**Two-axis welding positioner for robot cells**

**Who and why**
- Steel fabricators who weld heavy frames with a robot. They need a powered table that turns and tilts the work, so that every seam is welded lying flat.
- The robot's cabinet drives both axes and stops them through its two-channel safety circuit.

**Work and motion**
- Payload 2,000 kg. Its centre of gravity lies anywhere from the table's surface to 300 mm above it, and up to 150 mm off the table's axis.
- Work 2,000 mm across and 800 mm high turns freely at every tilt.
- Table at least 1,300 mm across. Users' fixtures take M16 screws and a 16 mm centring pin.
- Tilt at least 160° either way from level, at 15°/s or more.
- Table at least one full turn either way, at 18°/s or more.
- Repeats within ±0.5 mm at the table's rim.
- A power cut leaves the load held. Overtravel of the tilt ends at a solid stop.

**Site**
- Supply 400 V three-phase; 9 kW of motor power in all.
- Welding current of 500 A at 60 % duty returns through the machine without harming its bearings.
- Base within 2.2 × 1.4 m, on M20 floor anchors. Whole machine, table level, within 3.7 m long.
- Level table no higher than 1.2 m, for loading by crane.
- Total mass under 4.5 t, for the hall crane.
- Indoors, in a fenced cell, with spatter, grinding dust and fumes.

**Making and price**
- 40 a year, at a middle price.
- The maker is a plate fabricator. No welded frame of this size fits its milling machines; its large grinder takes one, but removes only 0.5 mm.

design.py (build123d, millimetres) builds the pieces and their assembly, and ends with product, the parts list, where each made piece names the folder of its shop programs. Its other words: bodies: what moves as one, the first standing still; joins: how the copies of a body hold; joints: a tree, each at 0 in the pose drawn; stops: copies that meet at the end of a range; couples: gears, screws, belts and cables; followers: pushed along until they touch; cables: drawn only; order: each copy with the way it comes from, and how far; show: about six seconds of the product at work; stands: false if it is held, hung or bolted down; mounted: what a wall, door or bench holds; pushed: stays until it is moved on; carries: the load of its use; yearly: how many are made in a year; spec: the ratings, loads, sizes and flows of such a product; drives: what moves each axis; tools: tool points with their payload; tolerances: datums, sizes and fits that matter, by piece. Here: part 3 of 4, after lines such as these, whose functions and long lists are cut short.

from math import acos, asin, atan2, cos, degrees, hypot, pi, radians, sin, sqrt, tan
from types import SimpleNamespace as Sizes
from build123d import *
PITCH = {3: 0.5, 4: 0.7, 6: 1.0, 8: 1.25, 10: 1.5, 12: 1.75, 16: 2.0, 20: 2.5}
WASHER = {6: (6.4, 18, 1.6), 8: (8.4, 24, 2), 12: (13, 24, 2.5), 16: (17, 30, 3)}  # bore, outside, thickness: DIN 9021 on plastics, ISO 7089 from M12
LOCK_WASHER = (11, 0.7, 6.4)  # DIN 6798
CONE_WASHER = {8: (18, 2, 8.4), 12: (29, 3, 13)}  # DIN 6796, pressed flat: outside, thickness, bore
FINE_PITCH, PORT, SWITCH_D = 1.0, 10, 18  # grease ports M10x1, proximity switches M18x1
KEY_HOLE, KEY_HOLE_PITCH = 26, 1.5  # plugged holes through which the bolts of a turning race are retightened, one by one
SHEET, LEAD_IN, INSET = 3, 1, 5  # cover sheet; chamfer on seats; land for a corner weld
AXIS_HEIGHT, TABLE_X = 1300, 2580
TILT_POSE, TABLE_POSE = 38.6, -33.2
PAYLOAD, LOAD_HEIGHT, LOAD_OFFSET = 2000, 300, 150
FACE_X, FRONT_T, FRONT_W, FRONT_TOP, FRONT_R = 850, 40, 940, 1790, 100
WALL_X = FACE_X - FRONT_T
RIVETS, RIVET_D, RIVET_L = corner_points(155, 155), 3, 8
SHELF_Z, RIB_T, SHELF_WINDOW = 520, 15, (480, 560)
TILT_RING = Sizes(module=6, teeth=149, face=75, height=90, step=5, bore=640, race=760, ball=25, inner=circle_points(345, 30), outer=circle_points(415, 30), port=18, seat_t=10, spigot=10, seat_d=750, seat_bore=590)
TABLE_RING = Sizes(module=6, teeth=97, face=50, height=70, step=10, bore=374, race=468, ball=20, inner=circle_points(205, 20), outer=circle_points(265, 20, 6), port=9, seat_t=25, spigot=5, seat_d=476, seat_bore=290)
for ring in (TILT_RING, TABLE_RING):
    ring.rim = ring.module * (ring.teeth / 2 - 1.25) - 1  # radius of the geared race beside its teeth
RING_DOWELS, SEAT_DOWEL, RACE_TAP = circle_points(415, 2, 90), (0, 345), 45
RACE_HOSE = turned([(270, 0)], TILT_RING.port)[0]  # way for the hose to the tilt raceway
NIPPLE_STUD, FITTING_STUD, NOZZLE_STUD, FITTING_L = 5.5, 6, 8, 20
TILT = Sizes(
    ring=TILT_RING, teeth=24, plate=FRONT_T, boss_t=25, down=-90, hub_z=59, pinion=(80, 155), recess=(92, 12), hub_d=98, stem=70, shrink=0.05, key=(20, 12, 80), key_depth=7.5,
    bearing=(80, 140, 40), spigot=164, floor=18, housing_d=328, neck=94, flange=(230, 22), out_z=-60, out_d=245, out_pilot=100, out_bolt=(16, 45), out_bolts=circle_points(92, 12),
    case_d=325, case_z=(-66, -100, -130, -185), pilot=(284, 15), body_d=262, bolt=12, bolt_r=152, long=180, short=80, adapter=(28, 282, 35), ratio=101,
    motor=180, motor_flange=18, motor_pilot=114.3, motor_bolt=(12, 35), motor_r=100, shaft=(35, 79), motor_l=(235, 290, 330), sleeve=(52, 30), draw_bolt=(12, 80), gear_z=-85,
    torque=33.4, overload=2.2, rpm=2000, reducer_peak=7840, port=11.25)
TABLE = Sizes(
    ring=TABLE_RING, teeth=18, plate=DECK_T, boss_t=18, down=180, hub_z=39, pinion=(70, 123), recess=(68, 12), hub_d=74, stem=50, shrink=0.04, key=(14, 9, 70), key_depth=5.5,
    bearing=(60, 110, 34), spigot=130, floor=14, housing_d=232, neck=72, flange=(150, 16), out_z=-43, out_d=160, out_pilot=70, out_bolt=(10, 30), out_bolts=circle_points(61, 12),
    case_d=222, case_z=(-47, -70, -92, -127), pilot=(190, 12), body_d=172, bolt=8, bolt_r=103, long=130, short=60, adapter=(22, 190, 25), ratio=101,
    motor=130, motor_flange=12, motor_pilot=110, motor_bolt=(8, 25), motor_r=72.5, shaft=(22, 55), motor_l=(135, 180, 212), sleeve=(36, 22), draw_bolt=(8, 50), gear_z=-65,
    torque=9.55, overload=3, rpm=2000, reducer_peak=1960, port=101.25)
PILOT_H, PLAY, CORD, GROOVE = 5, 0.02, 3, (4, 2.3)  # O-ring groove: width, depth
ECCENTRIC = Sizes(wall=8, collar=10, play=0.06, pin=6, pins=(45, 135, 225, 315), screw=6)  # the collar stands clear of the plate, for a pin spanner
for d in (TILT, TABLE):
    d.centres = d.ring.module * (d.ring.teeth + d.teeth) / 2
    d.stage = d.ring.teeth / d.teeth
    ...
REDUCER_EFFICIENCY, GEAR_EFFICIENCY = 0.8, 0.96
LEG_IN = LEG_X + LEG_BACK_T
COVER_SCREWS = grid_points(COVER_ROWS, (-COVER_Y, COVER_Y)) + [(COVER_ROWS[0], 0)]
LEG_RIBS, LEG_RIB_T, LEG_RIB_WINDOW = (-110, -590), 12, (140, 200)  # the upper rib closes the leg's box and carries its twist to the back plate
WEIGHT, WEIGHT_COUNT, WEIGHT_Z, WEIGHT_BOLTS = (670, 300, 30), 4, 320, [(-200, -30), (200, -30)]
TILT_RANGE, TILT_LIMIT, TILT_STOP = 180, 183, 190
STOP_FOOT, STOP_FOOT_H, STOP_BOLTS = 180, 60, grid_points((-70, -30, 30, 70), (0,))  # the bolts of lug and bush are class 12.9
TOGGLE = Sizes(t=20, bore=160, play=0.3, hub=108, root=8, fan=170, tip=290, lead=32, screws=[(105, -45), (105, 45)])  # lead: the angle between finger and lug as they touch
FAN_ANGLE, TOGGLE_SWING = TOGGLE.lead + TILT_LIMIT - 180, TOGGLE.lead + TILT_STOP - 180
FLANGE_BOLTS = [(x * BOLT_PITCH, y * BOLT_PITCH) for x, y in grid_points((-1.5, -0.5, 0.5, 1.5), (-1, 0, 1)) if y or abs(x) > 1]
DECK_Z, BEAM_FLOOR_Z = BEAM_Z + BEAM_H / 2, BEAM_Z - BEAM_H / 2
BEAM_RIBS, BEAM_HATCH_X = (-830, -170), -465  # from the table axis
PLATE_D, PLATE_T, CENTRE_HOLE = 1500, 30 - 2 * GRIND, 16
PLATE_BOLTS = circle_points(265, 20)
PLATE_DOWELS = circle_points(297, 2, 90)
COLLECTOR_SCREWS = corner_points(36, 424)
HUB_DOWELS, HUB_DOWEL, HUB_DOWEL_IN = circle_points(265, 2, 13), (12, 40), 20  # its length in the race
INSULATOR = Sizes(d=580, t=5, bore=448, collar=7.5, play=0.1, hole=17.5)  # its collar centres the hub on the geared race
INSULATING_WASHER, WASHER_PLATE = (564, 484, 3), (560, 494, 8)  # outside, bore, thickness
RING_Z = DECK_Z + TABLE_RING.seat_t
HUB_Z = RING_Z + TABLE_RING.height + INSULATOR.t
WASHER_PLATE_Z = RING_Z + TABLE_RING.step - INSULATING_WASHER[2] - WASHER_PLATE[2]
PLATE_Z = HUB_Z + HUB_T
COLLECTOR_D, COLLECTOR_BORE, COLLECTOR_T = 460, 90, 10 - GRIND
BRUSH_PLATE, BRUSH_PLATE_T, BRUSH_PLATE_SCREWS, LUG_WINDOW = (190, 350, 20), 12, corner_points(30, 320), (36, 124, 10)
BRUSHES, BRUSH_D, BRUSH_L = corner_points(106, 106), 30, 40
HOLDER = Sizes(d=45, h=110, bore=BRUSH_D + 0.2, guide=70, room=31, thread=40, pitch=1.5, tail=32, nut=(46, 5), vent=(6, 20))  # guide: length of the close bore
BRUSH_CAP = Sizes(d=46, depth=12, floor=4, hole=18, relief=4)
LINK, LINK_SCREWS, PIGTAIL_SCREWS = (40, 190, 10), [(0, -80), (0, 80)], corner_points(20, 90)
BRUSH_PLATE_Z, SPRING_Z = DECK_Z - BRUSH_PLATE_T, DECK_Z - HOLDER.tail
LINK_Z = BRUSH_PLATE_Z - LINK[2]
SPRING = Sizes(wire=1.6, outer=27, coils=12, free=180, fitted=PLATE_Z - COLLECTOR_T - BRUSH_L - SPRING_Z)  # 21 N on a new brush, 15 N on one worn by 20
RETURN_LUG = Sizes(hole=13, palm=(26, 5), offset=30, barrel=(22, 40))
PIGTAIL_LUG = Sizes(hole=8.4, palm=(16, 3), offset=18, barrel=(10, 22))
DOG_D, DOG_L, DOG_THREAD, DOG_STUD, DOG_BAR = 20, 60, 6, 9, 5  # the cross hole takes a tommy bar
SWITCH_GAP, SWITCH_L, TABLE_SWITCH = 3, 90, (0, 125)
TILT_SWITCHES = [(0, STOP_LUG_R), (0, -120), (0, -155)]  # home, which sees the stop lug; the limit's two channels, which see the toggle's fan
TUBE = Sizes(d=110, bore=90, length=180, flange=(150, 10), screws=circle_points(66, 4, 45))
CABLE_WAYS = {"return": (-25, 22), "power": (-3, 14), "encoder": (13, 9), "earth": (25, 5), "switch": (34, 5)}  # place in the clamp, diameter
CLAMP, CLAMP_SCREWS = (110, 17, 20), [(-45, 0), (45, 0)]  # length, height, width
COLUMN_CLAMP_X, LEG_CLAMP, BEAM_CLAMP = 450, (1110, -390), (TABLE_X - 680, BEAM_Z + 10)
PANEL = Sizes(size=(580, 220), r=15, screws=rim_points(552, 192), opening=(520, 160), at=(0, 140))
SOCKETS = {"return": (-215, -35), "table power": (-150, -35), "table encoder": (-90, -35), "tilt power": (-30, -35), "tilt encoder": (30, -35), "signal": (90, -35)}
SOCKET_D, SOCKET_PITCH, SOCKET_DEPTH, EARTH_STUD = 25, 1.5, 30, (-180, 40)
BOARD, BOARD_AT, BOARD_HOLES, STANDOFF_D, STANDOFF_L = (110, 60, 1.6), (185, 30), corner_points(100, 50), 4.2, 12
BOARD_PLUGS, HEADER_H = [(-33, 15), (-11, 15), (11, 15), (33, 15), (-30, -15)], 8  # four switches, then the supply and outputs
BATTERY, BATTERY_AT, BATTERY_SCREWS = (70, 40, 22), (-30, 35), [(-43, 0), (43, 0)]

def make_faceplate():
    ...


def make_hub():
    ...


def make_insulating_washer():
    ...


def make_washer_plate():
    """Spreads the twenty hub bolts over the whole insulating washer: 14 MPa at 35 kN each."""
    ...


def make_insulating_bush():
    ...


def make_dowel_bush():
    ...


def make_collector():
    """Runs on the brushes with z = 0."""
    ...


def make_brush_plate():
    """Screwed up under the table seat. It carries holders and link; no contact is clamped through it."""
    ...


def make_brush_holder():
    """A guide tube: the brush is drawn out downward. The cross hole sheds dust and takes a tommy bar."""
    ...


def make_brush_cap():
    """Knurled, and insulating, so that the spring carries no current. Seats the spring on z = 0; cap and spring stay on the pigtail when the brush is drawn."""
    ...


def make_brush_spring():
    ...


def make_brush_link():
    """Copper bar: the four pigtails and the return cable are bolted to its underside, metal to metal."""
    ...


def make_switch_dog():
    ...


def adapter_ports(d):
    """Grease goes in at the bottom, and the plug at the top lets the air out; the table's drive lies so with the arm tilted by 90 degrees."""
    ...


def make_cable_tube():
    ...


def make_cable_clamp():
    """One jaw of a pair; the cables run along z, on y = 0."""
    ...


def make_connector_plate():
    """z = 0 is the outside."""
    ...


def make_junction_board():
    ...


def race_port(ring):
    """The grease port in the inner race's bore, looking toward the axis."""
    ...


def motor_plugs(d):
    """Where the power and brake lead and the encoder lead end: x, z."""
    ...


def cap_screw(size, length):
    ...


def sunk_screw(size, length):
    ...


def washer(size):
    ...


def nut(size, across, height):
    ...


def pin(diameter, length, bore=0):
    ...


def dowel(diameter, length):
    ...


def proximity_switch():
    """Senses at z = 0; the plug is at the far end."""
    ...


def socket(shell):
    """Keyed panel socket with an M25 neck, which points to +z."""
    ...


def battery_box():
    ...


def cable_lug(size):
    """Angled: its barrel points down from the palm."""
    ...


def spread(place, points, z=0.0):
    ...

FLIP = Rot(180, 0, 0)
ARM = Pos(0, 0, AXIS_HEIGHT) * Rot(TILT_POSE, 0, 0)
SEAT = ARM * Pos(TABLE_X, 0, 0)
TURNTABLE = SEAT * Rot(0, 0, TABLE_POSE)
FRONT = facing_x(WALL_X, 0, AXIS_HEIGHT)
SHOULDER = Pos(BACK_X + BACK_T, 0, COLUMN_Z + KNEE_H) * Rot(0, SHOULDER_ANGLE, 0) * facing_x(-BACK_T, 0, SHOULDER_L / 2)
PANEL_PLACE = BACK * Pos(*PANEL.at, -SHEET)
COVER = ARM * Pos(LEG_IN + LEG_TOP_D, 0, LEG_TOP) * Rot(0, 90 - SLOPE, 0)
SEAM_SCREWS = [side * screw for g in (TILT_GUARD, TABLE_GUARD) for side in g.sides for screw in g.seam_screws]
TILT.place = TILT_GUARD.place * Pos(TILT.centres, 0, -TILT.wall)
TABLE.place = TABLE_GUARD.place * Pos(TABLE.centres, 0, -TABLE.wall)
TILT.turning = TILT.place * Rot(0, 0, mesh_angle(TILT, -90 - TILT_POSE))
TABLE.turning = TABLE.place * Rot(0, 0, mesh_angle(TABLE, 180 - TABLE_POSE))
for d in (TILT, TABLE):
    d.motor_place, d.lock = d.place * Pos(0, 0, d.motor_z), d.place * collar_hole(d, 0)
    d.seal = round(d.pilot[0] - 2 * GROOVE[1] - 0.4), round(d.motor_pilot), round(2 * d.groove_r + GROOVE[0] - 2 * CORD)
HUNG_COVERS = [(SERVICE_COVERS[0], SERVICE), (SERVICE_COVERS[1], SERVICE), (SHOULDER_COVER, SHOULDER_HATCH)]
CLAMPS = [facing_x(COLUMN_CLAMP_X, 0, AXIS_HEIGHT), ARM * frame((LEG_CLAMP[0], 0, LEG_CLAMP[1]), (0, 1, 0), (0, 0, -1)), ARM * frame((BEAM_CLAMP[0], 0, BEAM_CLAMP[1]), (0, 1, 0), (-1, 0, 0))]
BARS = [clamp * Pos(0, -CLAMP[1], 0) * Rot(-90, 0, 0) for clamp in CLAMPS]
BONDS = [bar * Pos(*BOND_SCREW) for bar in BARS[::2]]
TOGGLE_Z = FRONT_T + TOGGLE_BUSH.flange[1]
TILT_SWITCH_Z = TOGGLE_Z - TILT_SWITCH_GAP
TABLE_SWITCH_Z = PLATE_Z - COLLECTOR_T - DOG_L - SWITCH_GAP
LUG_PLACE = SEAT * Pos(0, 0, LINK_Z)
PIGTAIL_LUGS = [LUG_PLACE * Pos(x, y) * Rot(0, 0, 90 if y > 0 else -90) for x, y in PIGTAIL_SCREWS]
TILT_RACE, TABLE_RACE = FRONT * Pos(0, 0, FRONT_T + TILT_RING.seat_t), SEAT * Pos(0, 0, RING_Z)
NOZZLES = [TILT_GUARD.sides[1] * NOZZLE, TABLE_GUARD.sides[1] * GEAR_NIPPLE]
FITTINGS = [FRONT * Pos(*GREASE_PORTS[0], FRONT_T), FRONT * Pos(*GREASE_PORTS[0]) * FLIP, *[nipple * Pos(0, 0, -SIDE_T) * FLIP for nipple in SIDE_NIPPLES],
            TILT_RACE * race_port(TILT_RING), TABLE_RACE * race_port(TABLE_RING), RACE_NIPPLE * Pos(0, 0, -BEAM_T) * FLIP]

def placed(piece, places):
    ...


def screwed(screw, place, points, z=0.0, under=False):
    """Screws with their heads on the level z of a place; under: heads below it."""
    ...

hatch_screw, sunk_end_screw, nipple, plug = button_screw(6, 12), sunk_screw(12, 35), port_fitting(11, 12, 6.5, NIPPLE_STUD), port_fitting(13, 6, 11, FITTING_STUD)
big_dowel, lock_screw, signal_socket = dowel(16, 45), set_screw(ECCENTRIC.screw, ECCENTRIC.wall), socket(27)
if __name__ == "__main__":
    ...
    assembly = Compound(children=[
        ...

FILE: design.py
        TURNTABLE * Pos(0, 0, WASHER_PLATE_Z + WASHER_PLATE[2]) * make_insulating_washer(),  # Insulating washer-1
        TURNTABLE * Pos(0, 0, WASHER_PLATE_Z) * make_washer_plate(),  # Washer plate-1
        *placed(make_insulating_bush(), spread(TURNTABLE, TABLE_RING.outer, WASHER_PLATE_Z + WASHER_PLATE[2])),  # Insulating bush
        *screwed(cap_screw(12, 100), TURNTABLE, TABLE_RING.outer, WASHER_PLATE_Z, under=True),  # Hub bolt
        *placed(make_dowel_bush(), [place * FLIP for place in spread(TURNTABLE, HUB_DOWELS, HUB_Z)]),  # Dowel bush
        *placed(dowel(*HUB_DOWEL), spread(TURNTABLE, HUB_DOWELS, HUB_Z - INSULATOR.t - HUB_DOWEL_IN)),  # Hub dowel
        TURNTABLE * Pos(0, 0, HUB_Z) * make_hub(),  # Hub-1
        *placed(big_dowel, spread(TURNTABLE, PLATE_DOWELS, HUB_Z)),  # Faceplate dowel
        TURNTABLE * Pos(0, 0, PLATE_Z) * make_faceplate(),  # Faceplate-1
        *screwed(sunk_screw(12, 45), TURNTABLE, PLATE_BOLTS, PLATE_Z + PLATE_T - 1),  # Faceplate screw

        TURNTABLE * Pos(0, 0, PLATE_Z - COLLECTOR_T) * make_collector(),  # Collector-1
        *screwed(cap_screw(10, 25), TURNTABLE, COLLECTOR_SCREWS, PLATE_Z - COLLECTOR_T, under=True),  # Collector screw
        SEAT * Pos(0, 0, BRUSH_PLATE_Z) * make_brush_plate(),  # Brush plate-1
        *screwed(washer(8), SEAT, BRUSH_PLATE_SCREWS, BRUSH_PLATE_Z, under=True),  # Brush plate washer
        *screwed(cap_screw(8, 25), SEAT, BRUSH_PLATE_SCREWS, BRUSH_PLATE_Z - WASHER[8][2], under=True),  # Brush plate screw
        *placed(make_brush_holder(), spread(SEAT, BRUSHES, DECK_Z)),  # Brush holder
        *screwed(nut(HOLDER.thread, *HOLDER.nut), SEAT, BRUSHES, BRUSH_PLATE_Z, under=True),  # Holder nut
        *placed(make_brush_cap(), spread(SEAT, BRUSHES, SPRING_Z)),  # Brush cap
        *placed(make_brush_spring(), spread(SEAT, BRUSHES, SPRING_Z)),  # Brush spring
        *placed(pin(BRUSH_D, BRUSH_L), spread(SEAT, BRUSHES, SPRING_Z + SPRING.fitted)),  # Brush
        LUG_PLACE * make_brush_link(),  # Brush link-1
        *screwed(cap_screw(6, 20), LUG_PLACE, LINK_SCREWS, under=True),  # Link screw
        *placed(cable_lug(PIGTAIL_LUG), PIGTAIL_LUGS),  # Pigtail lug
        *screwed(pin(*CONE_WASHER[8]), LUG_PLACE, PIGTAIL_SCREWS, -PIGTAIL_LUG.palm[1], under=True),  # Pigtail washer
        *screwed(cap_screw(8, 16), LUG_PLACE, PIGTAIL_SCREWS, -PIGTAIL_LUG.palm[1] - CONE_WASHER[8][1], under=True),  # Pigtail screw
        LUG_PLACE * cable_lug(RETURN_LUG),  # Cable lug-1
        LUG_PLACE * Pos(0, 0, LINK[2]) * washer(12),  # Lug washer-1
        LUG_PLACE * Pos(0, 0, LINK[2] + WASHER[12][2]) * cap_screw(12, 35),  # Lug bolt-1
        LUG_PLACE * Pos(0, 0, -RETURN_LUG.palm[1]) * FLIP * pin(*CONE_WASHER[12]),  # Terminal washer-1
        LUG_PLACE * Pos(0, 0, -RETURN_LUG.palm[1] - CONE_WASHER[12][1]) * FLIP * nut(12, 18, 10.8),  # Terminal nut-1

        TURNTABLE * Pos(*TABLE_SWITCH, PLATE_Z - COLLECTOR_T) * FLIP * make_switch_dog(),  # Switch dog-1
        *placed(proximity_switch(), spread(FRONT, TILT_SWITCHES, TILT_SWITCH_Z) + spread(SEAT, [TABLE_SWITCH], TABLE_SWITCH_Z)),  # Proximity switch

        *placed(nut(SWITCH_D, 24, 4), [place * FLIP for place in spread(FRONT, TILT_SWITCHES) + spread(SEAT, [TABLE_SWITCH], BRUSH_PLATE_Z)]),  # Switch nut
        FRONT * make_cable_tube(),  # Cable tube-1
        *screwed(washer(6), FRONT, TUBE.screws, -TUBE.flange[1], under=True),  # Tube washer
        *screwed(cap_screw(6, 20), FRONT, TUBE.screws, -TUBE.flange[1] - WASHER[6][2], under=True),  # Tube screw
        *placed(make_cable_clamp(), [clamp * turn for clamp in CLAMPS for turn in (FLIP, Location())]),  # Cable clamp
        *[s for bar in BARS for s in screwed(washer(6), bar, CLAMP_SCREWS, 2 * CLAMP[1])],  # Clamp washer
        *[s for bar in BARS for s in screwed(cap_screw(6, 45), bar, CLAMP_SCREWS, 2 * CLAMP[1] + WASHER[6][2])],  # Clamp screw

        PANEL_PLACE * make_connector_plate(),  # Connector plate-1
        *screwed(hatch_screw, PANEL_PLACE, PANEL.screws, under=True),  # Panel screw
        PANEL_PLACE * Pos(*SOCKETS["return"]) * socket(38),  # Return socket-1
        *placed(socket(32), spread(PANEL_PLACE, [SOCKETS["table power"], SOCKETS["tilt power"]])),  # Power socket
        *placed(signal_socket, spread(PANEL_PLACE, [SOCKETS["table encoder"], SOCKETS["tilt encoder"], SOCKETS["signal"]])),  # Signal socket
        *placed(nut(SOCKET_D, 30, 5), spread(PANEL_PLACE, SOCKETS.values(), SHEET)),  # Socket nut
        PANEL_PLACE * Pos(*EARTH_STUD) * pin(6, 20),  # Earth stud-1
        *placed(pin(*LOCK_WASHER), [PANEL_PLACE * Pos(*EARTH_STUD, SHEET), *BONDS]),  # Earth washer
        *placed(cap_screw(6, 10), [bond * Pos(0, 0, LOCK_WASHER[1]) for bond in BONDS]),  # Bond screw
        PANEL_PLACE * Pos(*EARTH_STUD, SHEET + LOCK_WASHER[1]) * nut(6, 10, 5.2),  # Earth nut-1
        *placed(pin(STANDOFF_D, STANDOFF_L, 3), spread(PANEL_PLACE * Pos(*BOARD_AT), BOARD_HOLES)),  # Standoff
        PANEL_PLACE * Pos(*BOARD_AT, STANDOFF_L) * make_junction_board(),  # Junction board-1
        *screwed(cap_screw(3, 8), PANEL_PLACE * Pos(*BOARD_AT), BOARD_HOLES, STANDOFF_L + BOARD[2]),  # Board screw
        PANEL_PLACE * Pos(*BATTERY_AT, SHEET) * battery_box(),  # Battery box-1
        *screwed(cap_screw(3, 6), PANEL_PLACE * Pos(*BATTERY_AT), BATTERY_SCREWS, 2 * SHEET),  # Battery screw
    ])


# ================================================================ product
def point(place, *xyz):
    return [round(v, 3) for v in (place * Pos(*xyz)).position]


def way(place, *xyz):
    return [round(v, 6) for v in (place * Pos(*xyz)).position - place.position]


def copies(name, count=1, first=1):
    return [f"{name}-{k}" for k in range(first, first + count)]


def ones(*names):
    return [f"{name}-1" for name in names]


def several(count, *names, first=1):
    return [copy for name in names for copy in copies(name, count, first)]


def made(name, material, finish, **more):
    return {name: {"folder": name.lower().replace(" ", "_"), "material": material, "finish": finish, **more}}


def thread(male, size, pitch, start, end):
    return {"male": male, "d": size, "pitch": pitch, "from": list(start), "to": list(end)}


def tapped(points, size, start, end):
    return [thread(False, size, PITCH[size], (x, y, start), (x, y, end)) for x, y in points]


def stud(size, pitch, start, end):
    return [thread(True, size, pitch, (0, 0, start), (0, 0, end))]


def unit(bought, grams, finish="steel", material="steel", **more):
    return {"bought": bought, "grams": grams, "finish": finish, "material": material, **more}


def iso4762(size, length):
    return {"bought": f"ISO4762 M{size}x{length}", "finish": "blackened steel"}


def put(what, toward, travel, place=Location()):
    return {"put": what, "from": way(place, *toward), "travel": travel}


def led(what, place, *moves):
    return {"put": what, "path": [way(place, *move) for move in moves]}


def joined(kind, one, others):
    return [[one, other, kind] for other in others]


S235, S355, DC01, LAMINATE = "mild steel S235", "structural steel S355", "steel DC01", "phenolic laminate"
WHITE, YELLOW, GREY, BROWN = "#eeede9 paint", "#fbe51e paint", "#85807c paint", "#7a4a24 plastic"
PX, NX, PY, NY, PZ, NZ = (1, 0, 0), (-1, 0, 0), (0, 1, 0), (0, -1, 0), (0, 0, 1), (0, 0, -1)
PAINTED = ["Floor plate", "Pedestal side", "Pedestal end", "Pad", "Base beam", "Base nose", "Column foot", "Tilt seat", "Tilt boss", "Column side", "Column back", "Column shoulder", "Column roof",
           "Column shelf", "Column rib", "Column clamp bar", "Lifting lug", "Leg back", "Leg side", "Leg front", "Leg cap", "Leg bottom", "Leg rib", "Leg gusset", "Cover rail", "Leg clamp bar",
           "Counterweight", "Beam flange", "Beam deck", "Beam floor", "Beam web", "Beam end", "Beam rib", "Beam clamp bar", "Table seat", "Table boss"]
COVERS = ["Side hatch", "Low hatch", "Top hatch", "Brush hatch", "Service cover", "Shoulder cover", "Arm cover", "Tilt guard", "Tilt wing", "Nozzle wing", "Tilt lobe", "Table guard", "Table wing", "Nipple wing", "Table lobe", "Guard tab", "Connector plate"]
TILT.name, TABLE.name = "Tilt", "Table"
TILT.wings, TABLE.wings = ones("Tilt wing", "Nozzle wing"), ones("Table wing", "Nipple wing")
TILT.units = Sizes(ring="slewing ring bearing, four-point ball, preloaded, outer gear m6 z149 x 75 in 42CrMo4 with teeth hardened to the root and ground, 640 x 906 x 90, two lip seals", ring_grams=(87000, 103000), reducer="cycloidal reducer RV-320E 101:1", reducer_grams=(17000, 26000, 1000),
                   motor="AC servo motor 400 V 7 kW 2000 rpm, 180 flange, shaft seal, 24 V brake 44 Nm, absolute encoder, PTC thermal protector", motor_grams=(22000, 9500, 5000, 500),
                   bearing="sealed spherical roller bearing BS2-2216-2RS 80x140x40", bearing_grams=(1000, 1400))
TABLE.units = Sizes(ring="slewing ring bearing, four-point ball, preloaded, outer gear m6 z97 in 42CrMo4 with hardened and ground teeth, 374 x 594 x 70, two lip seals", ring_grams=(27000, 39000), reducer="cycloidal reducer RV-80E 101:1", reducer_grams=(5200, 7500, 400),
                    motor="AC servo motor 400 V 2 kW 2000 rpm, 130 flange, shaft seal, 24 V brake 12 Nm, absolute encoder, PTC thermal protector", motor_grams=(5600, 2200, 1400, 300),
                    bearing="sealed spherical roller bearing BS2-2212-2RS 60x110x34", bearing_grams=(550, 750))


def drive_pieces(d):
    n, u = d.name, d.units
    grease_port = thread(False, PORT, FINE_PITCH, point(race_port(d.ring), 0, 0, 0), point(race_port(d.ring), 0, 0, -10))
    return {
        **made(f"{n} housing", S355, "blackened steel"), **made(f"{n} adapter", S355, "blackened steel"), **made(f"{n} shaft", "alloy steel 42CrMo4", "steel"),
        **made(f"{n} pinion", "alloy steel 42CrMo4", "blackened steel"), **made(f"{n} end washer", "steel C45", "blackened steel"), **made(f"{n} eccentric", "steel C45", "blackened steel"),
        f"{n} inner race": unit(u.ring, u.ring_grams[0], threads=[grease_port] + (tapped(d.ring.inner, 16, 0, RACE_TAP) if d is TILT else [])),
        f"{n} geared race": unit(u.ring, u.ring_grams[1], "blackened steel"),
        f"{n} reducer case": unit(u.reducer, u.reducer_grams[0]),
        f"{n} reducer output": unit(u.reducer, u.reducer_grams[1], threads=tapped(d.out_bolts, d.out_bolt[0], d.out_z, d.out_z - 2 * d.out_bolt[0])),
        f"{n} input gear": unit(u.reducer, u.reducer_grams[2]),
        f"{n} motor": unit(u.motor, u.motor_grams[0], "black paint"),
        f"{n} rotor": unit(u.motor, u.motor_grams[1], threads=tapped([(0, 0)], d.draw_bolt[0], d.shaft[1], d.shaft[1] - 2.5 * d.draw_bolt[0])),
        f"{n} brake": unit(u.motor, u.motor_grams[2], "dark grey paint"),
        f"{n} encoder": unit(u.motor, u.motor_grams[3], "#b02020 paint", "aluminium"),
        f"{n} bearing inner": unit(u.bearing, u.bearing_grams[0]), f"{n} bearing outer": unit(u.bearing, u.bearing_grams[1]),
        f"{n} key": {"bought": "parallel key DIN 6885 A {}x{}x{}".format(*d.key), "material": "steel C45", "finish": "steel"},
        **{f"{n} {place} seal": {"bought": f"ORING {bore}x{CORD}", "material": "rubber NBR"} for place, bore in zip(("reducer", "motor", "output"), d.seal)},
        f"{n} draw bolt": iso4762(*d.draw_bolt), f"{n} output bolt": iso4762(*d.out_bolt), f"{n} case bolt": iso4762(d.bolt, d.short), f"{n} drive bolt": iso4762(d.bolt, d.long),
        f"{n} motor screw": iso4762(*d.motor_bolt), f"{n} lock screw": {"bought": f"ISO4026 M{ECCENTRIC.screw}x{ECCENTRIC.wall}"}, f"{n} end screw": {"bought": "ISO10642 M12x35", "finish": "blackened steel"},
    }


def parts(d, *names):
    return [f"{d.name} {name}-1" for name in names]


def rotor_body(d):
    return parts(d, "rotor", "input gear", "draw bolt")


def pinion_body(d):
    return parts(d, "shaft", "reducer output", "pinion", "end washer", "end screw", "bearing inner", "output seal") + copies(f"{d.name} key", 2) + copies(f"{d.name} output bolt", len(d.out_bolts))


def drive_joins(d):
    return joined("press", f"{d.name} shaft-1", parts(d, "bearing inner", "pinion"))


def drive_joints(d, carrier):
    at, axis, n = point(d.place, 0, 0, 0), way(d.place, *PZ), d.name.lower()
    return [{"name": f"{n} {part}", "type": "hinge", "on": carrier, "moves": f"{n} {part}", "at": at, "axis": axis} for part in ("pinion", "rotor")]


def drive_couples(d):
    n = d.name.lower()
    return [{"follows": f"{n} pinion", "drive": n, "ratio": -d.stage, "between": parts(d, "pinion", "geared race")},
            {"follows": f"{n} rotor", "drive": f"{n} pinion", "ratio": d.ratio, "between": parts(d, "input gear", "reducer output"), "unit": True}]


def drive_rating(d):
    """Rated torque is the motor's through both stages; the peak is the amplifier's overload, or the reducer's limit for starting and stopping if lower."""
    output = d.torque * d.ratio * REDUCER_EFFICIENCY
    return {"joint": d.name.lower(), "by": parts(d, "motor", "rotor"), "rated": round(output * d.stage * GEAR_EFFICIENCY), "peak": round(min(d.overload * output, d.reducer_peak) * d.stage * GEAR_EFFICIENCY),
            "speed": round(6 * d.rpm / d.ratio / d.stage), "brake": True}


def drive_steps(d, k):
    """A drive is built on the bench, from the reducer outward."""
    n, p = d.name, d.place
    return {"group": f"{n} drive", "steps": [
        {"put": parts(d, "reducer case", "reducer output")},
        {"group": f"{n} sealed shaft", "steps": [{"put": parts(d, "shaft")}, put(parts(d, "output seal"), NZ, 20, p)]},
        put([f"@{n} sealed shaft"], PZ, 40, p), put(copies(f"{n} output bolt", len(d.out_bolts)), PZ, 200, p),
        put(parts(d, "bearing inner", "bearing outer"), PZ, 150, p), put(parts(d, "housing"), PZ, 250, p),
        put(copies(f"{n} key", 2), PZ, 100, p),
        put(parts(d, "pinion"), PZ, 120, p), put(parts(d, "end washer"), PZ, 30, p), put(parts(d, "end screw"), PZ, 50, p),
        put(parts(d, "reducer seal"), NZ, 70, p), put(parts(d, "adapter"), NZ, 80, p), put(copies(f"{n} case bolt", 4), NZ, 160, p),
        put(parts(d, "motor seal"), NZ, 20, p),
        {"group": f"{n} servo", "steps": [{"put": parts(d, "motor", "rotor", "brake", "encoder")}, put(parts(d, "input gear"), PZ, 100, p), put(parts(d, "draw bolt"), PZ, 100, p)]},
        put([f"@{n} servo"], NZ, 180, p), put(copies(f"{n} motor screw", 4), NZ, 300, p),
        put(copies("Grease nipple", 1, 3 + k), PZ, 20, p * adapter_ports(d)[0]), put(copies("Grease plug", 1, 1 + k), PZ, 20, p * adapter_ports(d)[1]),
        put(parts(d, "eccentric"), PZ, 160, p), put(parts(d, "lock screw"), PZ, 20, d.lock)]}


def guard_joins(d, k):
    tabs = copies("Guard tab", 4, 1 + 4 * k)
    return (joined("weld", f"{d.name} guard-1", tabs[1:3] + copies(f"{d.name} strap", 2)) + joined("weld", f"{d.name} lobe-1", d.wings + parts(d, "lid"))
            + [[wing, tab, "weld"] for wing, tab in zip(d.wings, tabs[::3])])


def guard_steps(d, guard, k):
    """Each half is welded aside; either one slides out sideways once its two tab screws and the four seam screws are out."""
    n, p, tabs = d.name, guard.place, copies("Guard tab", 4, 1 + 4 * k)
    return [{"group": f"{n} pinion half", "steps": [{"put": parts(d, "lobe")}, put(d.wings, PZ, 120, p), put(parts(d, "lid"), PZ, 20, p), put(tabs[::3], NZ, 20, p)]},
            {"group": f"{n} plain half", "steps": [{"put": parts(d, "guard")}, put(copies(f"{n} strap", 2), PZ, 120, p), put(tabs[1:3], NZ, 20, p)]},
            put([f"@{n} pinion half"], PZ, 130, p), put([f"@{n} plain half"], NX, 600, p), put(copies("Guard screw", 4, 1 + 4 * k), PZ, 130, p),
            *[put(copies("Seam screw", 2, 1 + i), PZ, 20, SEAM_SCREWS[i]) for i in (4 * k, 4 * k + 2)]]


def cover_steps(k, cover):
    """Two handles are welded on first."""
    place, hatch = HUNG_COVERS[k]
    return [{"group": cover, "steps": [{"put": [cover]}, put(copies("Handle", 2, 3 + 2 * k), PZ, 20, place)]},
            put([f"@{cover}"], PZ, 30, place), put(copies("Service screw", len(hatch.screws), 1 + k * len(hatch.screws)), PZ, 30, place)]


def fitting(k):
    return put([f"Hose fitting-{k}"], PZ, 30, FITTINGS[k - 1])


def beam_bolting():
    """Washers and bolts come to the flange from the nearest side of the beam."""
    sides = [(0, 0, y) if y else (0, x, 0) for x, y in FLANGE_BOLTS]
    return [led([f"{name}-{k + 1}" for k, s in enumerate(sides) if s == side], ARM, (80, 0, 0), side) for name in ("Beam washer", "Beam bolt") for side in sorted(set(sides))]


def run(body, place, *rows):
    """Points of a cable on a body: x, y, z and the direction there."""
    return [[body, point(place, *row[:3]), way(place, *Vector(row[3]).normalized())] for row in rows]


def cable(diameter, colour, *runs):
    return {"d": diameter, "finish": colour, "through": [p for part in runs for p in part]}


WORLD, EARTH, HOSE = Location(), "#9ac42c rubber", "#55565a plastic"


def from_socket(name):
    return run("base", PANEL_PLACE * Pos(*SOCKETS[name]), (0, 0, SOCKET_DEPTH, PZ))


def from_stud():
    return run("base", PANEL_PLACE * Pos(*EARTH_STUD), (0, 0, 20, PZ))


def from_board(k):
    return run("base", PANEL_PLACE * Pos(*BOARD_AT), (*BOARD_PLUGS[k], STANDOFF_L + BOARD[2] + HEADER_H, PZ), (*BOARD_PLUGS[k], 45, PZ))


def through_tilt(name, riser_y):
    """Up the column, clamped, free to twist for a metre through the tube, clamped in the leg, through the slot, clamped in the beam."""
    y, low = CABLE_WAYS[name][0], BEAM_CLAMP[1]
    return (run("base", WORLD, (290, riser_y, SHELF_Z, PZ), (290, riser_y, 900, PZ), (310, y, AXIS_HEIGHT - 110, PZ), (COLUMN_CLAMP_X - 20, y, AXIS_HEIGHT, PX), (COLUMN_CLAMP_X + 20, y, AXIS_HEIGHT, PX))
            + run("arm", ARM, (WALL_X - 30, y, 0, PX), (LEG_IN + 20, y, 0, PX), (LEG_CLAMP[0], y, LEG_RIBS[0], NZ), (LEG_CLAMP[0], y, LEG_CLAMP[1] - 20, NZ), (LEG_CLAMP[0], y, low + 120, NZ),
                  (LEG_CLAMP[0] + 120, y, low, PX), (BEAM_CLAMP[0] + 15, y, low, PX)))


def at_fitting(body, place, toward):
    """A hose leaves (PZ) or enters (NZ) a push-in fitting."""
    return run(body, place, *[(0, 0, z, toward) for z in (FITTING_L, FITTING_L + 6)[::toward[2]]])


def pigtail(brush, lug):
    """From the brush down through spring and cap, and in a loop that gives for wear to its lug."""
    low, end = SPRING_Z - BRUSH_CAP.floor, PIGTAIL_LUG.barrel[1]
    return (run("arm", SEAT * Pos(*brush), (0, 0, SPRING_Z + SPRING.fitted, NZ), (0, 0, low - 45, NZ))
            + run("arm", lug * Pos(PIGTAIL_LUG.offset, 0), (0, 0, low - 45 - LINK_Z, PZ), (0, 0, -end, PZ)))


def to_motor(d, body, k, reach):
    x, z = motor_plugs(d)[k]
    return run(body, d.motor_place, (x + reach, 0, z, NX), (x, 0, z, NX))


def to_switch(k):
    x, y = TILT_SWITCHES[k]
    end, lane = TILT_SWITCH_Z - SWITCH_L - 12, 170 + 15 * k
    return run("base", WORLD, (290, lane, SHELF_Z, PZ), (520, lane, AXIS_HEIGHT + y - 300, PZ)) + run("base", FRONT, (x + 110, y - 30, end - 150, (-1, 0.5, 1)), (x, y, end - 30, PZ), (x, y, end, PZ))


LOWER_RIB = (TABLE_X + BEAM_RIBS[1], BEAM_CLAMP[1])

LEG = [*ones("Leg back", "Leg front", "Leg cap", "Leg bottom", "Cover rail", "Leg clamp bar", "Arm cover", "Tilt geared race", "Stop lug", "Stop dowel"),
       *several(2, "Leg side", "Leg rib", "Eyebolt", "Weight bolt", "Handle", "Race dowel"), *copies("Stop bolt", len(STOP_BOLTS)), *copies("Leg gusset", 4), *copies("Counterweight", WEIGHT_COUNT),
       *copies("Cover screw", len(COVER_SCREWS)), *copies("Tilt race bolt", len(TILT_RING.outer))]
BEAM = [*ones("Beam flange", "Beam deck", "Beam floor", "Beam end", "Beam clamp bar", "Table seat", "Table boss", "Table inner race", "Brush hatch", "Gear nipple"), *several(2, "Beam web", "Beam rib", "Beam dowel"),
        *several(len(FLANGE_BOLTS), "Beam washer", "Beam bolt"), *copies("Table seat bolt", len(TABLE_RING.inner)),
        "Service cover-2", *copies("Handle", 2, 5), *copies("Service screw", 6, 7), *copies("Service screw", 4, 19), "Key hole plug-2", "Nozzle nut-2", *copies("Hose fitting", 2, 6),
        *parts(TABLE, "guard", "lobe", "lid"), *TABLE.wings, *copies("Table strap", 2), *several(4, "Guard tab", "Guard screw", "Seam screw", first=5)]
TABLE_DRIVE = [*parts(TABLE, "housing", "adapter", "reducer case", "bearing outer", "motor", "brake", "encoder", "reducer seal", "motor seal", "eccentric", "lock screw"),
               *several(4, "Table case bolt", "Table motor screw"), *copies("Table drive bolt", len(TABLE.long_bolts)), *copies("Grease nipple", 2, 4), "Grease plug-2"]
ARM_WIRING = [*ones("Brush plate", "Brush link", "Cable lug", "Lug bolt", "Lug washer", "Terminal washer", "Terminal nut"), *copies("Link screw", 2),
              *several(4, "Brush plate screw", "Brush plate washer", "Brush holder", "Holder nut", "Brush cap", "Brush spring", "Brush", "Pigtail lug", "Pigtail washer", "Pigtail screw"),
              *several(4, "Cable clamp", "Clamp washer", "Clamp screw", first=3), "Proximity switch-4", "Switch nut-4", "Earth washer-3", "Bond screw-2"]
TABLE_BODY = [*ones("Faceplate", "Hub", "Table geared race", "Insulating ring", "Insulating washer", "Washer plate", "Collector", "Switch dog"), *several(2, "Faceplate dowel", "Hub dowel", "Dowel bush"),
              *copies("Collector screw", 4), *several(len(PLATE_BOLTS), "Faceplate screw", "Insulating bush", "Hub bolt")]

product = {
    "name": "Two-axis L-type welding positioner, 2000 kg",
    "yearly": 40,
    "pieces": {
        **{k: v for name in PAINTED for k, v in made(name, S235, WHITE).items()},
        **{k: v for name in COVERS for k, v in made(name, DC01, YELLOW).items()},
        **made("Column front", S235, WHITE, threads=[thread(False, SWITCH_D, FINE_PITCH, (*p, 0), (*p, FRONT_T)) for p in TILT_SWITCHES]),
        **made("Tilt lid", DC01, GREY), **made("Table lid", DC01, GREY), **made("Tilt strap", S235, YELLOW), **made("Table strap", S235, YELLOW),
        **made("Handle", S235, YELLOW), **made("Nameplate", "aluminium 5052-H32", "#55534f paint"),
        **made("Lamp stalk", "free-cutting steel 11SMnPb30", "zinc steel", threads=stud(12, PITCH[12], -3.5, -18)),
        **made("Switch dog", "free-cutting steel 11SMnPb30", "zinc steel", threads=stud(DOG_THREAD, PITCH[DOG_THREAD], -2, -DOG_STUD)),
        **made("Faceplate", S355, "#c9c2b0 steel"), **made("Hub", S355, "steel"),
        **made("Stop toggle", S355, "blackened steel"), **made("Stop lug", S355, "blackened steel"), **made("Toggle bush", "steel C45", "blackened steel"), **made("Toggle cap", S235, "blackened steel"),
        **made("Washer plate", S355, "blackened steel"),
        **{k: v for name in ("Insulating ring", "Insulating washer", "Insulating bush", "Dowel bush") for k, v in made(name, LAMINATE, BROWN).items()},
        **made("Brush plate", LAMINATE, BROWN, threads=[thread(False, SWITCH_D, FINE_PITCH, (*TABLE_SWITCH, 0), (*TABLE_SWITCH, BRUSH_PLATE_T))]),
        **made("Collector", "brass C260", "brass"), **made("Brush link", "copper", "copper"), **made("Brush spring", "stainless steel 304", "stainless steel"),
        **made("Brush holder", "brass C360", "brass", threads=stud(HOLDER.thread, HOLDER.pitch, -2 * HOLDER.pitch, -HOLDER.tail)),
        **made("Brush cap", LAMINATE, BROWN, threads=[thread(False, HOLDER.thread, HOLDER.pitch, (0, 0, BRUSH_CAP.depth), (0, 0, BRUSH_CAP.relief))]),
        **made("Cable tube", "acetal (POM)", "black plastic"), **made("Cable clamp", "acetal (POM)", "black plastic"), **made("Junction board", "FR4", "green"),
        **drive_pieces(TILT), **drive_pieces(TABLE),
        **{name: {"bought": "ISO2338 16x45"} for name in ("Foot dowel", "Race dowel", "Seat dowel", "Stop dowel", "Beam dowel", "Faceplate dowel")}, "Hub dowel": {"bought": "ISO2338 {}x{}".format(*HUB_DOWEL)},
        **{name: {"bought": "ISO7380 M6x12"} for name in ("Hatch screw", "Service screw", "Cover screw", "Panel screw")},
        "Foot bolt": iso4762(20, 45), "Weight bolt": iso4762(20, 150), "Tilt seat bolt": iso4762(16, 90), "Tilt race bolt": iso4762(16, 90), "Table seat bolt": iso4762(16, 80),
        "Beam bolt": iso4762(16, 55), "Hub bolt": iso4762(12, 100), "Collector screw": iso4762(10, 25), "Brush plate screw": iso4762(8, 25), "Tube screw": iso4762(6, 20), "Clamp screw": iso4762(6, 45),
        "Board screw": iso4762(3, 8), "Battery screw": iso4762(3, 6), "Guard screw": {"bought": "ISO7380 M8x16"}, "Faceplate screw": {"bought": "ISO10642 M12x45", "finish": "blackened steel"},
        "Stop bolt": iso4762(20, 60), "Toggle screw": iso4762(10, 45), "Link screw": iso4762(6, 20), "Pigtail screw": iso4762(8, 16),
        "Beam washer": {"bought": "ISO7089 M16"}, "Lug washer": {"bought": "ISO7089 M12"},
        "Terminal washer": unit("conical spring washer DIN 6796 M12", 12, "zinc steel"), "Pigtail washer": unit("conical spring washer DIN 6796 M8", 3, "zinc steel"),
        "Nameplate rivet": unit(f"round-head grooved pin ISO 8746 {RIVET_D}x{RIVET_L}", 0.7, "brass", "brass"),
        "Key hole plug": unit("screw plug DIN 908 M26x1.5", 60, "zinc steel", threads=stud(KEY_HOLE, KEY_HOLE_PITCH, 0, -12)),
        "Terminal nut": {"bought": "ISO4032 M12"}, "Lug bolt": iso4762(12, 35), "Bond screw": iso4762(6, 10), "Seam screw": {"bought": "ISO10642 M4x8"}, "Nozzle nut": {"bought": "ISO4035 M10x1"},
        "Earth stud": {"bought": "STUD M6x20"}, "Earth nut": {"bought": "ISO4032 M6"}, "Standoff": {"bought": f"STANDOFF M3x{STANDOFF_L}"},
        "Earth washer": unit("toothed lock washer DIN 6798 A 6.4", 0.4, "zinc steel"), "Brush plate washer": unit("wide washer DIN 9021 M8", 6, "zinc steel"),
        **{name: unit("wide washer DIN 9021 M6", 3, "zinc steel") for name in ("Tube washer", "Clamp washer")},
        "Eyebolt": unit("eyebolt DIN 580 M20", 450, "#8d8680 steel", threads=stud(20, PITCH[20], 0, -30)),
        "Grease nipple": unit("grease nipple DIN 71412 A M10x1", 8, "brass", threads=stud(PORT, FINE_PITCH, 0, -NIPPLE_STUD)),
        "Gear nipple": unit("grease nipple DIN 71412 A M10x1, long thread", 9, "brass", threads=stud(PORT, FINE_PITCH, 0, -NOZZLE_STUD)),
        "Gear nozzle": unit("push-in fitting M10x1 for 6 mm grease hose, long thread", 16, "#6f7178 steel", threads=stud(PORT, FINE_PITCH, 0, -NOZZLE_STUD)),
        "Grease plug": unit("screw plug M10x1", 8, threads=stud(PORT, FINE_PITCH, 0, -FITTING_STUD)),
        "Hose fitting": unit("push-in fitting M10x1 for 6 mm grease hose", 15, "#6f7178 steel", threads=stud(PORT, FINE_PITCH, 0, -FITTING_STUD)),
        "Brush": unit(f"copper-graphite earthing brush {BRUSH_D} x {BRUSH_L}, 125 A, with 25 mm2 pigtail", 150, "#5a3b2e", "copper graphite"),
        "Cable lug": unit("angled crimp cable lug 120 mm2, M12", 70, "copper", "copper"), "Pigtail lug": unit("angled crimp cable lug 25 mm2, M8", 14, "copper", "copper"),
        "Holder nut": unit("lock nut M40x1.5", 25, "chrome", "brass", threads=[thread(False, HOLDER.thread, HOLDER.pitch, (0, 0, 0), (0, 0, HOLDER.nut[1]))]),
        "Proximity switch": unit("inductive proximity switch M18x1, 24 V PNP, 5 mm, M12 plug", 90, "chrome", "brass", threads=stud(SWITCH_D, FINE_PITCH, 0, -SWITCH_L)),
        "Switch nut": unit("lock nut M18x1", 7, "chrome", "brass", threads=[thread(False, SWITCH_D, FINE_PITCH, (0, 0, 0), (0, 0, 4))]),
        "Return socket": unit("insulated welding panel socket 95-120 mm2, 600 A", 180, "black plastic", "brass", threads=stud(SOCKET_D, SOCKET_PITCH, 0, 16)),
        "Power socket": unit("keyed servo power panel socket, 4 + 2 poles, 630 V 30 A", 110, "chrome", "zinc", threads=stud(SOCKET_D, SOCKET_PITCH, 0, 16)),
        "Signal socket": unit("keyed signal panel socket M23, 12 poles", 80, "chrome", "zinc", threads=stud(SOCKET_D, SOCKET_PITCH, 0, 16)),
        "Socket nut": unit("lock nut M25x1.5", 12, "chrome", "brass", threads=[thread(False, SOCKET_D, SOCKET_PITCH, (0, 0, 0), (0, 0, 5))]),
        "Battery box": unit("encoder battery box with two 3.6 V primary cells, each behind a blocking diode and resistor", 70, "black plastic", "ABS"),
    },
    "bodies": {
        "base": ["Floor plate-1"],
        "arm": LEG + BEAM + TABLE_DRIVE + ARM_WIRING,
        "table": TABLE_BODY,
        "stop toggle": ["Stop toggle-1"],
        "tilt pinion": pinion_body(TILT), "tilt rotor": rotor_body(TILT), "table pinion": pinion_body(TABLE), "table rotor": rotor_body(TABLE),
    },
    # Welds are MAG fillet welds; the upper leg rib is welded to the leg front from above, through the cover's opening.
    # The leg front's two long seams are reached from outside only: the leg sides are bevelled 45 degrees at fit-up, welded through, and tested by ultrasound. The filled bevels are drawn square
    # Base, column, leg and beam are welded and stress relieved at 600 C with their seating plates clamped to flat strongbacks; then the seats are ground.
    # No weldment fits a mill here, so the 3 mm of stock is milled off the loose plates, and the four that are too large for that (column front, leg back,
    # beam deck, faceplate) are cut from plate that is bought ground flat to 0.1 a metre
    # Screws and studs in the drives, rings, table and counterweights take thread locker. The hub bolts get 80 Nm. They and the tilt race bolts
    # are checked after 100 hours and then yearly, through the plugged key holes; the axis is jogged from bolt to bolt.
    "joins": [
        *joined("weld", "Floor plate-1", copies("Pedestal side", 2) + copies("Pedestal end", 2) + copies("Base beam", 2)),
        *joined("weld", "Pad-1", copies("Pedestal side", 2) + copies("Pedestal end", 2)), *joined("weld", "Pedestal end-2", copies("Base beam", 2)),
        *[[a, b, "weld"] for a in copies("Pedestal side", 2) for b in copies("Pedestal end", 2)], *[[a, b, "weld"] for a, b in zip(copies("Base beam", 2), copies("Base nose", 2))],
        *joined("weld", "Column front-1", ones("Column foot", "Tilt seat", "Tilt boss", "Column shelf", "Column roof") + copies("Column rib", 2)),
        *[j for side in copies("Column side", 2) for j in joined("weld", side, ones("Column foot", "Column front", "Column back", "Column shoulder", "Column roof", "Column shelf", "Column clamp bar"))],
        *joined("weld", "Column back-1", ones("Column foot", "Column shoulder")), *joined("weld", "Column shelf-1", copies("Column rib", 2)), *joined("weld", "Column roof-1", copies("Lifting lug", 2)),
        *[j for side in copies("Leg side", 2) for j in joined("weld", side, ones("Leg back", "Leg front", "Leg cap", "Leg bottom", "Cover rail", "Leg clamp bar") + copies("Leg rib", 2))],
        *joined("weld", "Leg back-1", ones("Leg cap", "Leg bottom") + copies("Leg rib", 2) + copies("Leg gusset", 4)), *joined("weld", "Leg front-1", ones("Leg bottom", "Leg rib")),
        *joined("weld", "Leg side-1", copies("Leg gusset", 2)), *joined("weld", "Leg side-2", copies("Leg gusset", 2, 3)),
        *[j for web in copies("Beam web", 2) for j in joined("weld", web, ones("Beam flange", "Beam deck", "Beam floor", "Beam clamp bar") + copies("Beam rib", 2))],
        *joined("weld", "Beam deck-1", ones("Beam flange", "Beam end", "Table seat", "Table boss") + copies("Beam rib", 2)), *joined("weld", "Beam floor-1", ones("Beam flange", "Beam end")),
        *guard_joins(TILT, 0), *guard_joins(TABLE, 1), *joined("press", "Column side-1", copies("Nameplate rivet", 4)),
        *[j for k, cover in enumerate(["Arm cover-1", *copies("Service cover", 2), "Shoulder cover-1"]) for j in joined("weld", cover, copies("Handle", 2, 1 + 2 * k))],
        ["Tilt seat-1", "Seat dowel-1", "press"], ["Leg back-1", "Stop dowel-1", "press"], *joined("glue", "Table geared race-1", copies("Dowel bush", 2)),
        *joined("press", "Pad-1", copies("Foot dowel", 2)), *joined("press", "Leg back-1", copies("Race dowel", 2)), *joined("press", "Beam flange-1", copies("Beam dowel", 2)),
        *joined("press", "Hub-1", several(2, "Faceplate dowel", "Hub dowel")), *joined("press", "Connector plate-1", ["Earth stud-1"] + copies("Standoff", 4)),
        *drive_joins(TILT), *drive_joins(TABLE),
    ],
    # Dowel holes are drilled and reamed through both pieces, bolted up and match-marked; the dowel bushes are first bonded into the table's race with epoxy.
    # The dowel holes of the beam's joint and of the tilt races are reamed from one jig plate a joint, which the ring's maker also uses.
    "tolerances": {"together": [["Hub", "Faceplate"], ["Hub", "Dowel bush"], ["Pad", "Column foot"]]},
    "joints": [
        {"name": "tilt", "type": "hinge", "on": "base", "moves": "arm", "at": [FACE_X + TILT_RING.seat_t + TILT_RING.height / 2, 0, AXIS_HEIGHT], "axis": PX, "range": [-TILT_RANGE - TILT_POSE, TILT_RANGE - TILT_POSE]},
        {"name": "table", "type": "hinge", "on": "arm", "moves": "table", "at": point(SEAT, 0, 0, RING_Z + TABLE_RING.height / 2), "axis": way(SEAT, *PZ), "range": [-360 - TABLE_POSE, 360 - TABLE_POSE]},
        *drive_joints(TILT, "base"), *drive_joints(TABLE, "arm"),
        {"name": "stop toggle", "type": "hinge", "on": "base", "moves": "stop toggle", "at": point(FRONT, 0, 0, TOGGLE_Z + TOGGLE.t / 2), "axis": PX, "range": [-TOGGLE_SWING, TOGGLE_SWING]},
    ],
    "stops": [{"joint": "stop toggle", "at": side * TOGGLE_SWING, "between": ["Stop toggle-1", "Tilt seat-1"]} for side in (-1, 1)],
    "followers": [{"joint": "stop toggle", "between": ["Stop toggle-1", "Stop lug-1"], "pushed": True}],
    "couples": drive_couples(TILT) + drive_couples(TABLE),
    "drives": [drive_rating(TILT), drive_rating(TABLE)],
    "tools": [{"on": "Faceplate-1", "at": point(TURNTABLE, LOAD_OFFSET, 0, PLATE_Z + PLATE_T + LOAD_HEIGHT), "payload_kg": PAYLOAD}],
    "carries": [{"on": ["Faceplate-1"], "newtons": round(PAYLOAD * 9.81)}],
    # It is anchored with ten M20 in a fenced robot cell, which keeps people from the arm; anchors and fence are the user's.
    "stands": False,
    "mounted": ["Floor plate-1"],
    # The amplifiers and the stop circuit stand in the robot's cabinet; its two-channel stop removes torque and drops both brakes.
    # 400 V 3-phase, amplifier 1, 13 A (limited to 29 A), and 24 V 1.5 A brake output: tilt power socket, 4 x 4 + 2 x 1 mm2, tilt motor and brake.
    # 400 V 3-phase, amplifier 2, 5 A (15 A peak), and 24 V 0.8 A brake output: table power socket, 4 x 2.5 + 2 x 1 mm2, table motor and brake.
    # 5 V 0.3 A from each amplifier's encoder input, 3.6 V from the battery box: encoder sockets, screened pairs, encoders and winding thermistors.
    # 24 V 0.1 A from the cabinet: signal socket, junction board (fused 0.5 A), two home and two limit switches. The home switches return to the controller.
    # Each limit switch holds one channel of the stop circuit's safety relay for as long as it sees the toggle: overtravel, a broken lead or a blown fuse stops both drives.
    # Welding return, 500 A at 60 %: faceplate, collector, four brushes, pigtails, their bolted lugs, link, lug, 120 mm2 cable, return socket.
    # Protective earth: both power sockets, earth stud, and a wire each to column and beam, so that no bearing carries it. Cables through the tilt joint bear 180 degrees of twist a metre.
    "cables": [
        cable(16, "orange rubber", from_socket("tilt power"), run("base", WORLD, (330, -30, 400, (1, 0, 1))), to_motor(TILT, "base", 0, 60)),
        cable(9, "green rubber", from_socket("tilt encoder"), run("base", WORLD, (290, 25, 450, PZ)), to_motor(TILT, "base", 1, 60)),
        cable(CABLE_WAYS["power"][1], "orange rubber", from_socket("table power"), through_tilt("power", -170), to_motor(TABLE, "arm", 0, 60)),
        cable(CABLE_WAYS["encoder"][1], "green rubber", from_socket("table encoder"), through_tilt("encoder", -135), to_motor(TABLE, "arm", 1, 60)),
        cable(CABLE_WAYS["return"][1], "black rubber", from_socket("return"), through_tilt("return", -215),
              run("arm", ARM, (TABLE_X - TABLE.centres - 60, -125, LOWER_RIB[1] - 20, PX), (LOWER_RIB[0] - 10, -90, LOWER_RIB[1], (1, 0.4, 0.2))), run("arm", LUG_PLACE * Pos(RETURN_LUG.offset, 0, -RETURN_LUG.barrel[1]), (0, 0, -40, PZ), (0, 0, 0, PZ))),
        cable(CABLE_WAYS["switch"][1], "grey rubber", from_board(3), through_tilt("switch", 215),
              run("arm", ARM, (TABLE_X - TABLE.centres, 125, LOWER_RIB[1] - 20, PX), (LOWER_RIB[0], 95, LOWER_RIB[1], (1, -0.3, 0))),
              run("arm", SEAT * Pos(*TABLE_SWITCH, TABLE_SWITCH_Z - SWITCH_L - 12), (0, 0, -40, PZ), (0, 0, 0, PZ))),
        *[cable(5, "grey rubber", from_board(k), to_switch(k)) for k in range(3)],
        cable(7, "grey rubber", from_board(4), run("base", PANEL_PLACE * Pos(*SOCKETS["signal"]), (32, 25, 85, (-4, -3, 0)), (0, 0, SOCKET_DEPTH + 15, NZ), (0, 0, SOCKET_DEPTH, NZ))),
        *[cable(3, "red rubber", run("base", PANEL_PLACE * Pos(*BATTERY_AT), (s * 25, 0, SHEET + BATTERY[2], PZ)), run("base", PANEL_PLACE * Pos(*SOCKETS[name]), (0, 8, SOCKET_DEPTH, NZ)))
          for s, name in ((-1, "table encoder"), (1, "tilt encoder"))],
        *[cable(4, EARTH, from_stud(), run("base", PANEL_PLACE * Pos(*SOCKETS[name]), (-15, 45, SOCKET_DEPTH + 30, (1, -2, 0)), (0, 9.5, SOCKET_DEPTH, NZ))) for name in ("table power", "tilt power")],
        cable(5, EARTH, from_stud(), run("base", WORLD, (290, -100, SHELF_Z, PZ), (290, -100, 880, PZ), (350, 170, 1180, PZ)), run("base", BONDS[0], (0, 60, 4, NY), (0, 5, 4, NY))),
        cable(CABLE_WAYS["earth"][1], EARTH, from_stud(), through_tilt("earth", -115), run("arm", BONDS[1], (-70, 80, 40, PX), (0, 5, 4, NY))),
        *[cable(7, "copper", pigtail(brush, lug)) for brush, lug in zip(BRUSHES, PIGTAIL_LUGS)],

        # Grease hoses: from the column's near nipple to the tilt gear, from its far one to the tilt raceway, from the beam's end to the table's raceway.
        # The table's gear has its nipple in the guard, beside the beam's far edge.
        cable(6, HOSE, at_fitting("base", FITTINGS[2], PZ), at_fitting("base", FITTINGS[1], NZ)),
        cable(6, HOSE, run("base", FITTINGS[0], (0, 0, FITTING_L, PZ), (6, 28, 46, (0.2, 1, 0))), run("base", NOZZLES[0], (0, 0, 35, NZ), (0, 0, FITTING_L, NZ))),
        cable(6, HOSE, at_fitting("base", FITTINGS[3], PZ), run("base", WORLD, (WALL_X - 200, 270, 800, PZ), (WALL_X - 200, 270, 1200, PZ)),
              run("base", FRONT * Pos(*RACE_HOSE), (0, 0, -60, PZ), (0, 0, FRONT_T + 10, PZ)), at_fitting("base", FITTINGS[4], NZ)),
        cable(6, HOSE, at_fitting("arm", FITTINGS[6], PZ), run("arm", TABLE_RACE * Rot(0, 0, TABLE_RING.port), (135, 0, -60, PZ), (135, 0, -4, PZ)), at_fitting("arm", FITTINGS[5], NZ)),
    ],
    "order": [
        {"put": ["Floor plate-1"]}, put(copies("Pedestal side", 2), PZ, 30), put(copies("Pedestal end", 2), PZ, 130), put(copies("Base beam", 2), PZ, 130), put(copies("Base nose", 2), PZ, 130), put(["Pad-1"], PZ, 30),
        {"group": "column", "steps": [
            {"put": ["Column foot-1"]}, put(["Column front-1"], PZ, 30), put(["Tilt seat-1"], PX, 50), put(["Tilt boss-1"], NX, 80), put(["Column side-1"], NY, 150), put(["Column side-2"], PY, 150), put(ones("Column shelf", "Column clamp bar"), NX, 750),
            put(copies("Column rib", 2), NX, 750), put(["Column back-1"], NX, 120), put(["Column shoulder-1"], NZ, 60, SHOULDER), put(["Column roof-1"], PZ, 100), put(copies("Lifting lug", 2), PZ, 100)]},
        {"group": "leg", "steps": [
            {"put": ["Leg back-1"]}, put(copies("Leg side", 2), PX, 30), put(copies("Leg rib", 2) + ones("Leg bottom", "Leg clamp bar"), PX, 300), put(["Cover rail-1"], PZ, 50, COVER), put(["Leg cap-1"], PZ, 30, ARM),
            put(["Leg front-1"], PX, 50), put(copies("Leg gusset", 2), NY, 130, ARM), put(copies("Leg gusset", 2, 3), PY, 130, ARM),
            put(copies("Eyebolt", 2), PZ, 50, ARM), put(copies("Race dowel", 2) + ["Stop dowel-1"], NX, 100), put(["Stop lug-1"], NX, 50), put(copies("Stop bolt", len(STOP_BOLTS)), PX, 250),
            put(parts(TILT, "inner race", "geared race"), NX, 110), put(copies("Tilt race bolt", len(TILT_RING.outer)), NX, 130), fitting(5)]},
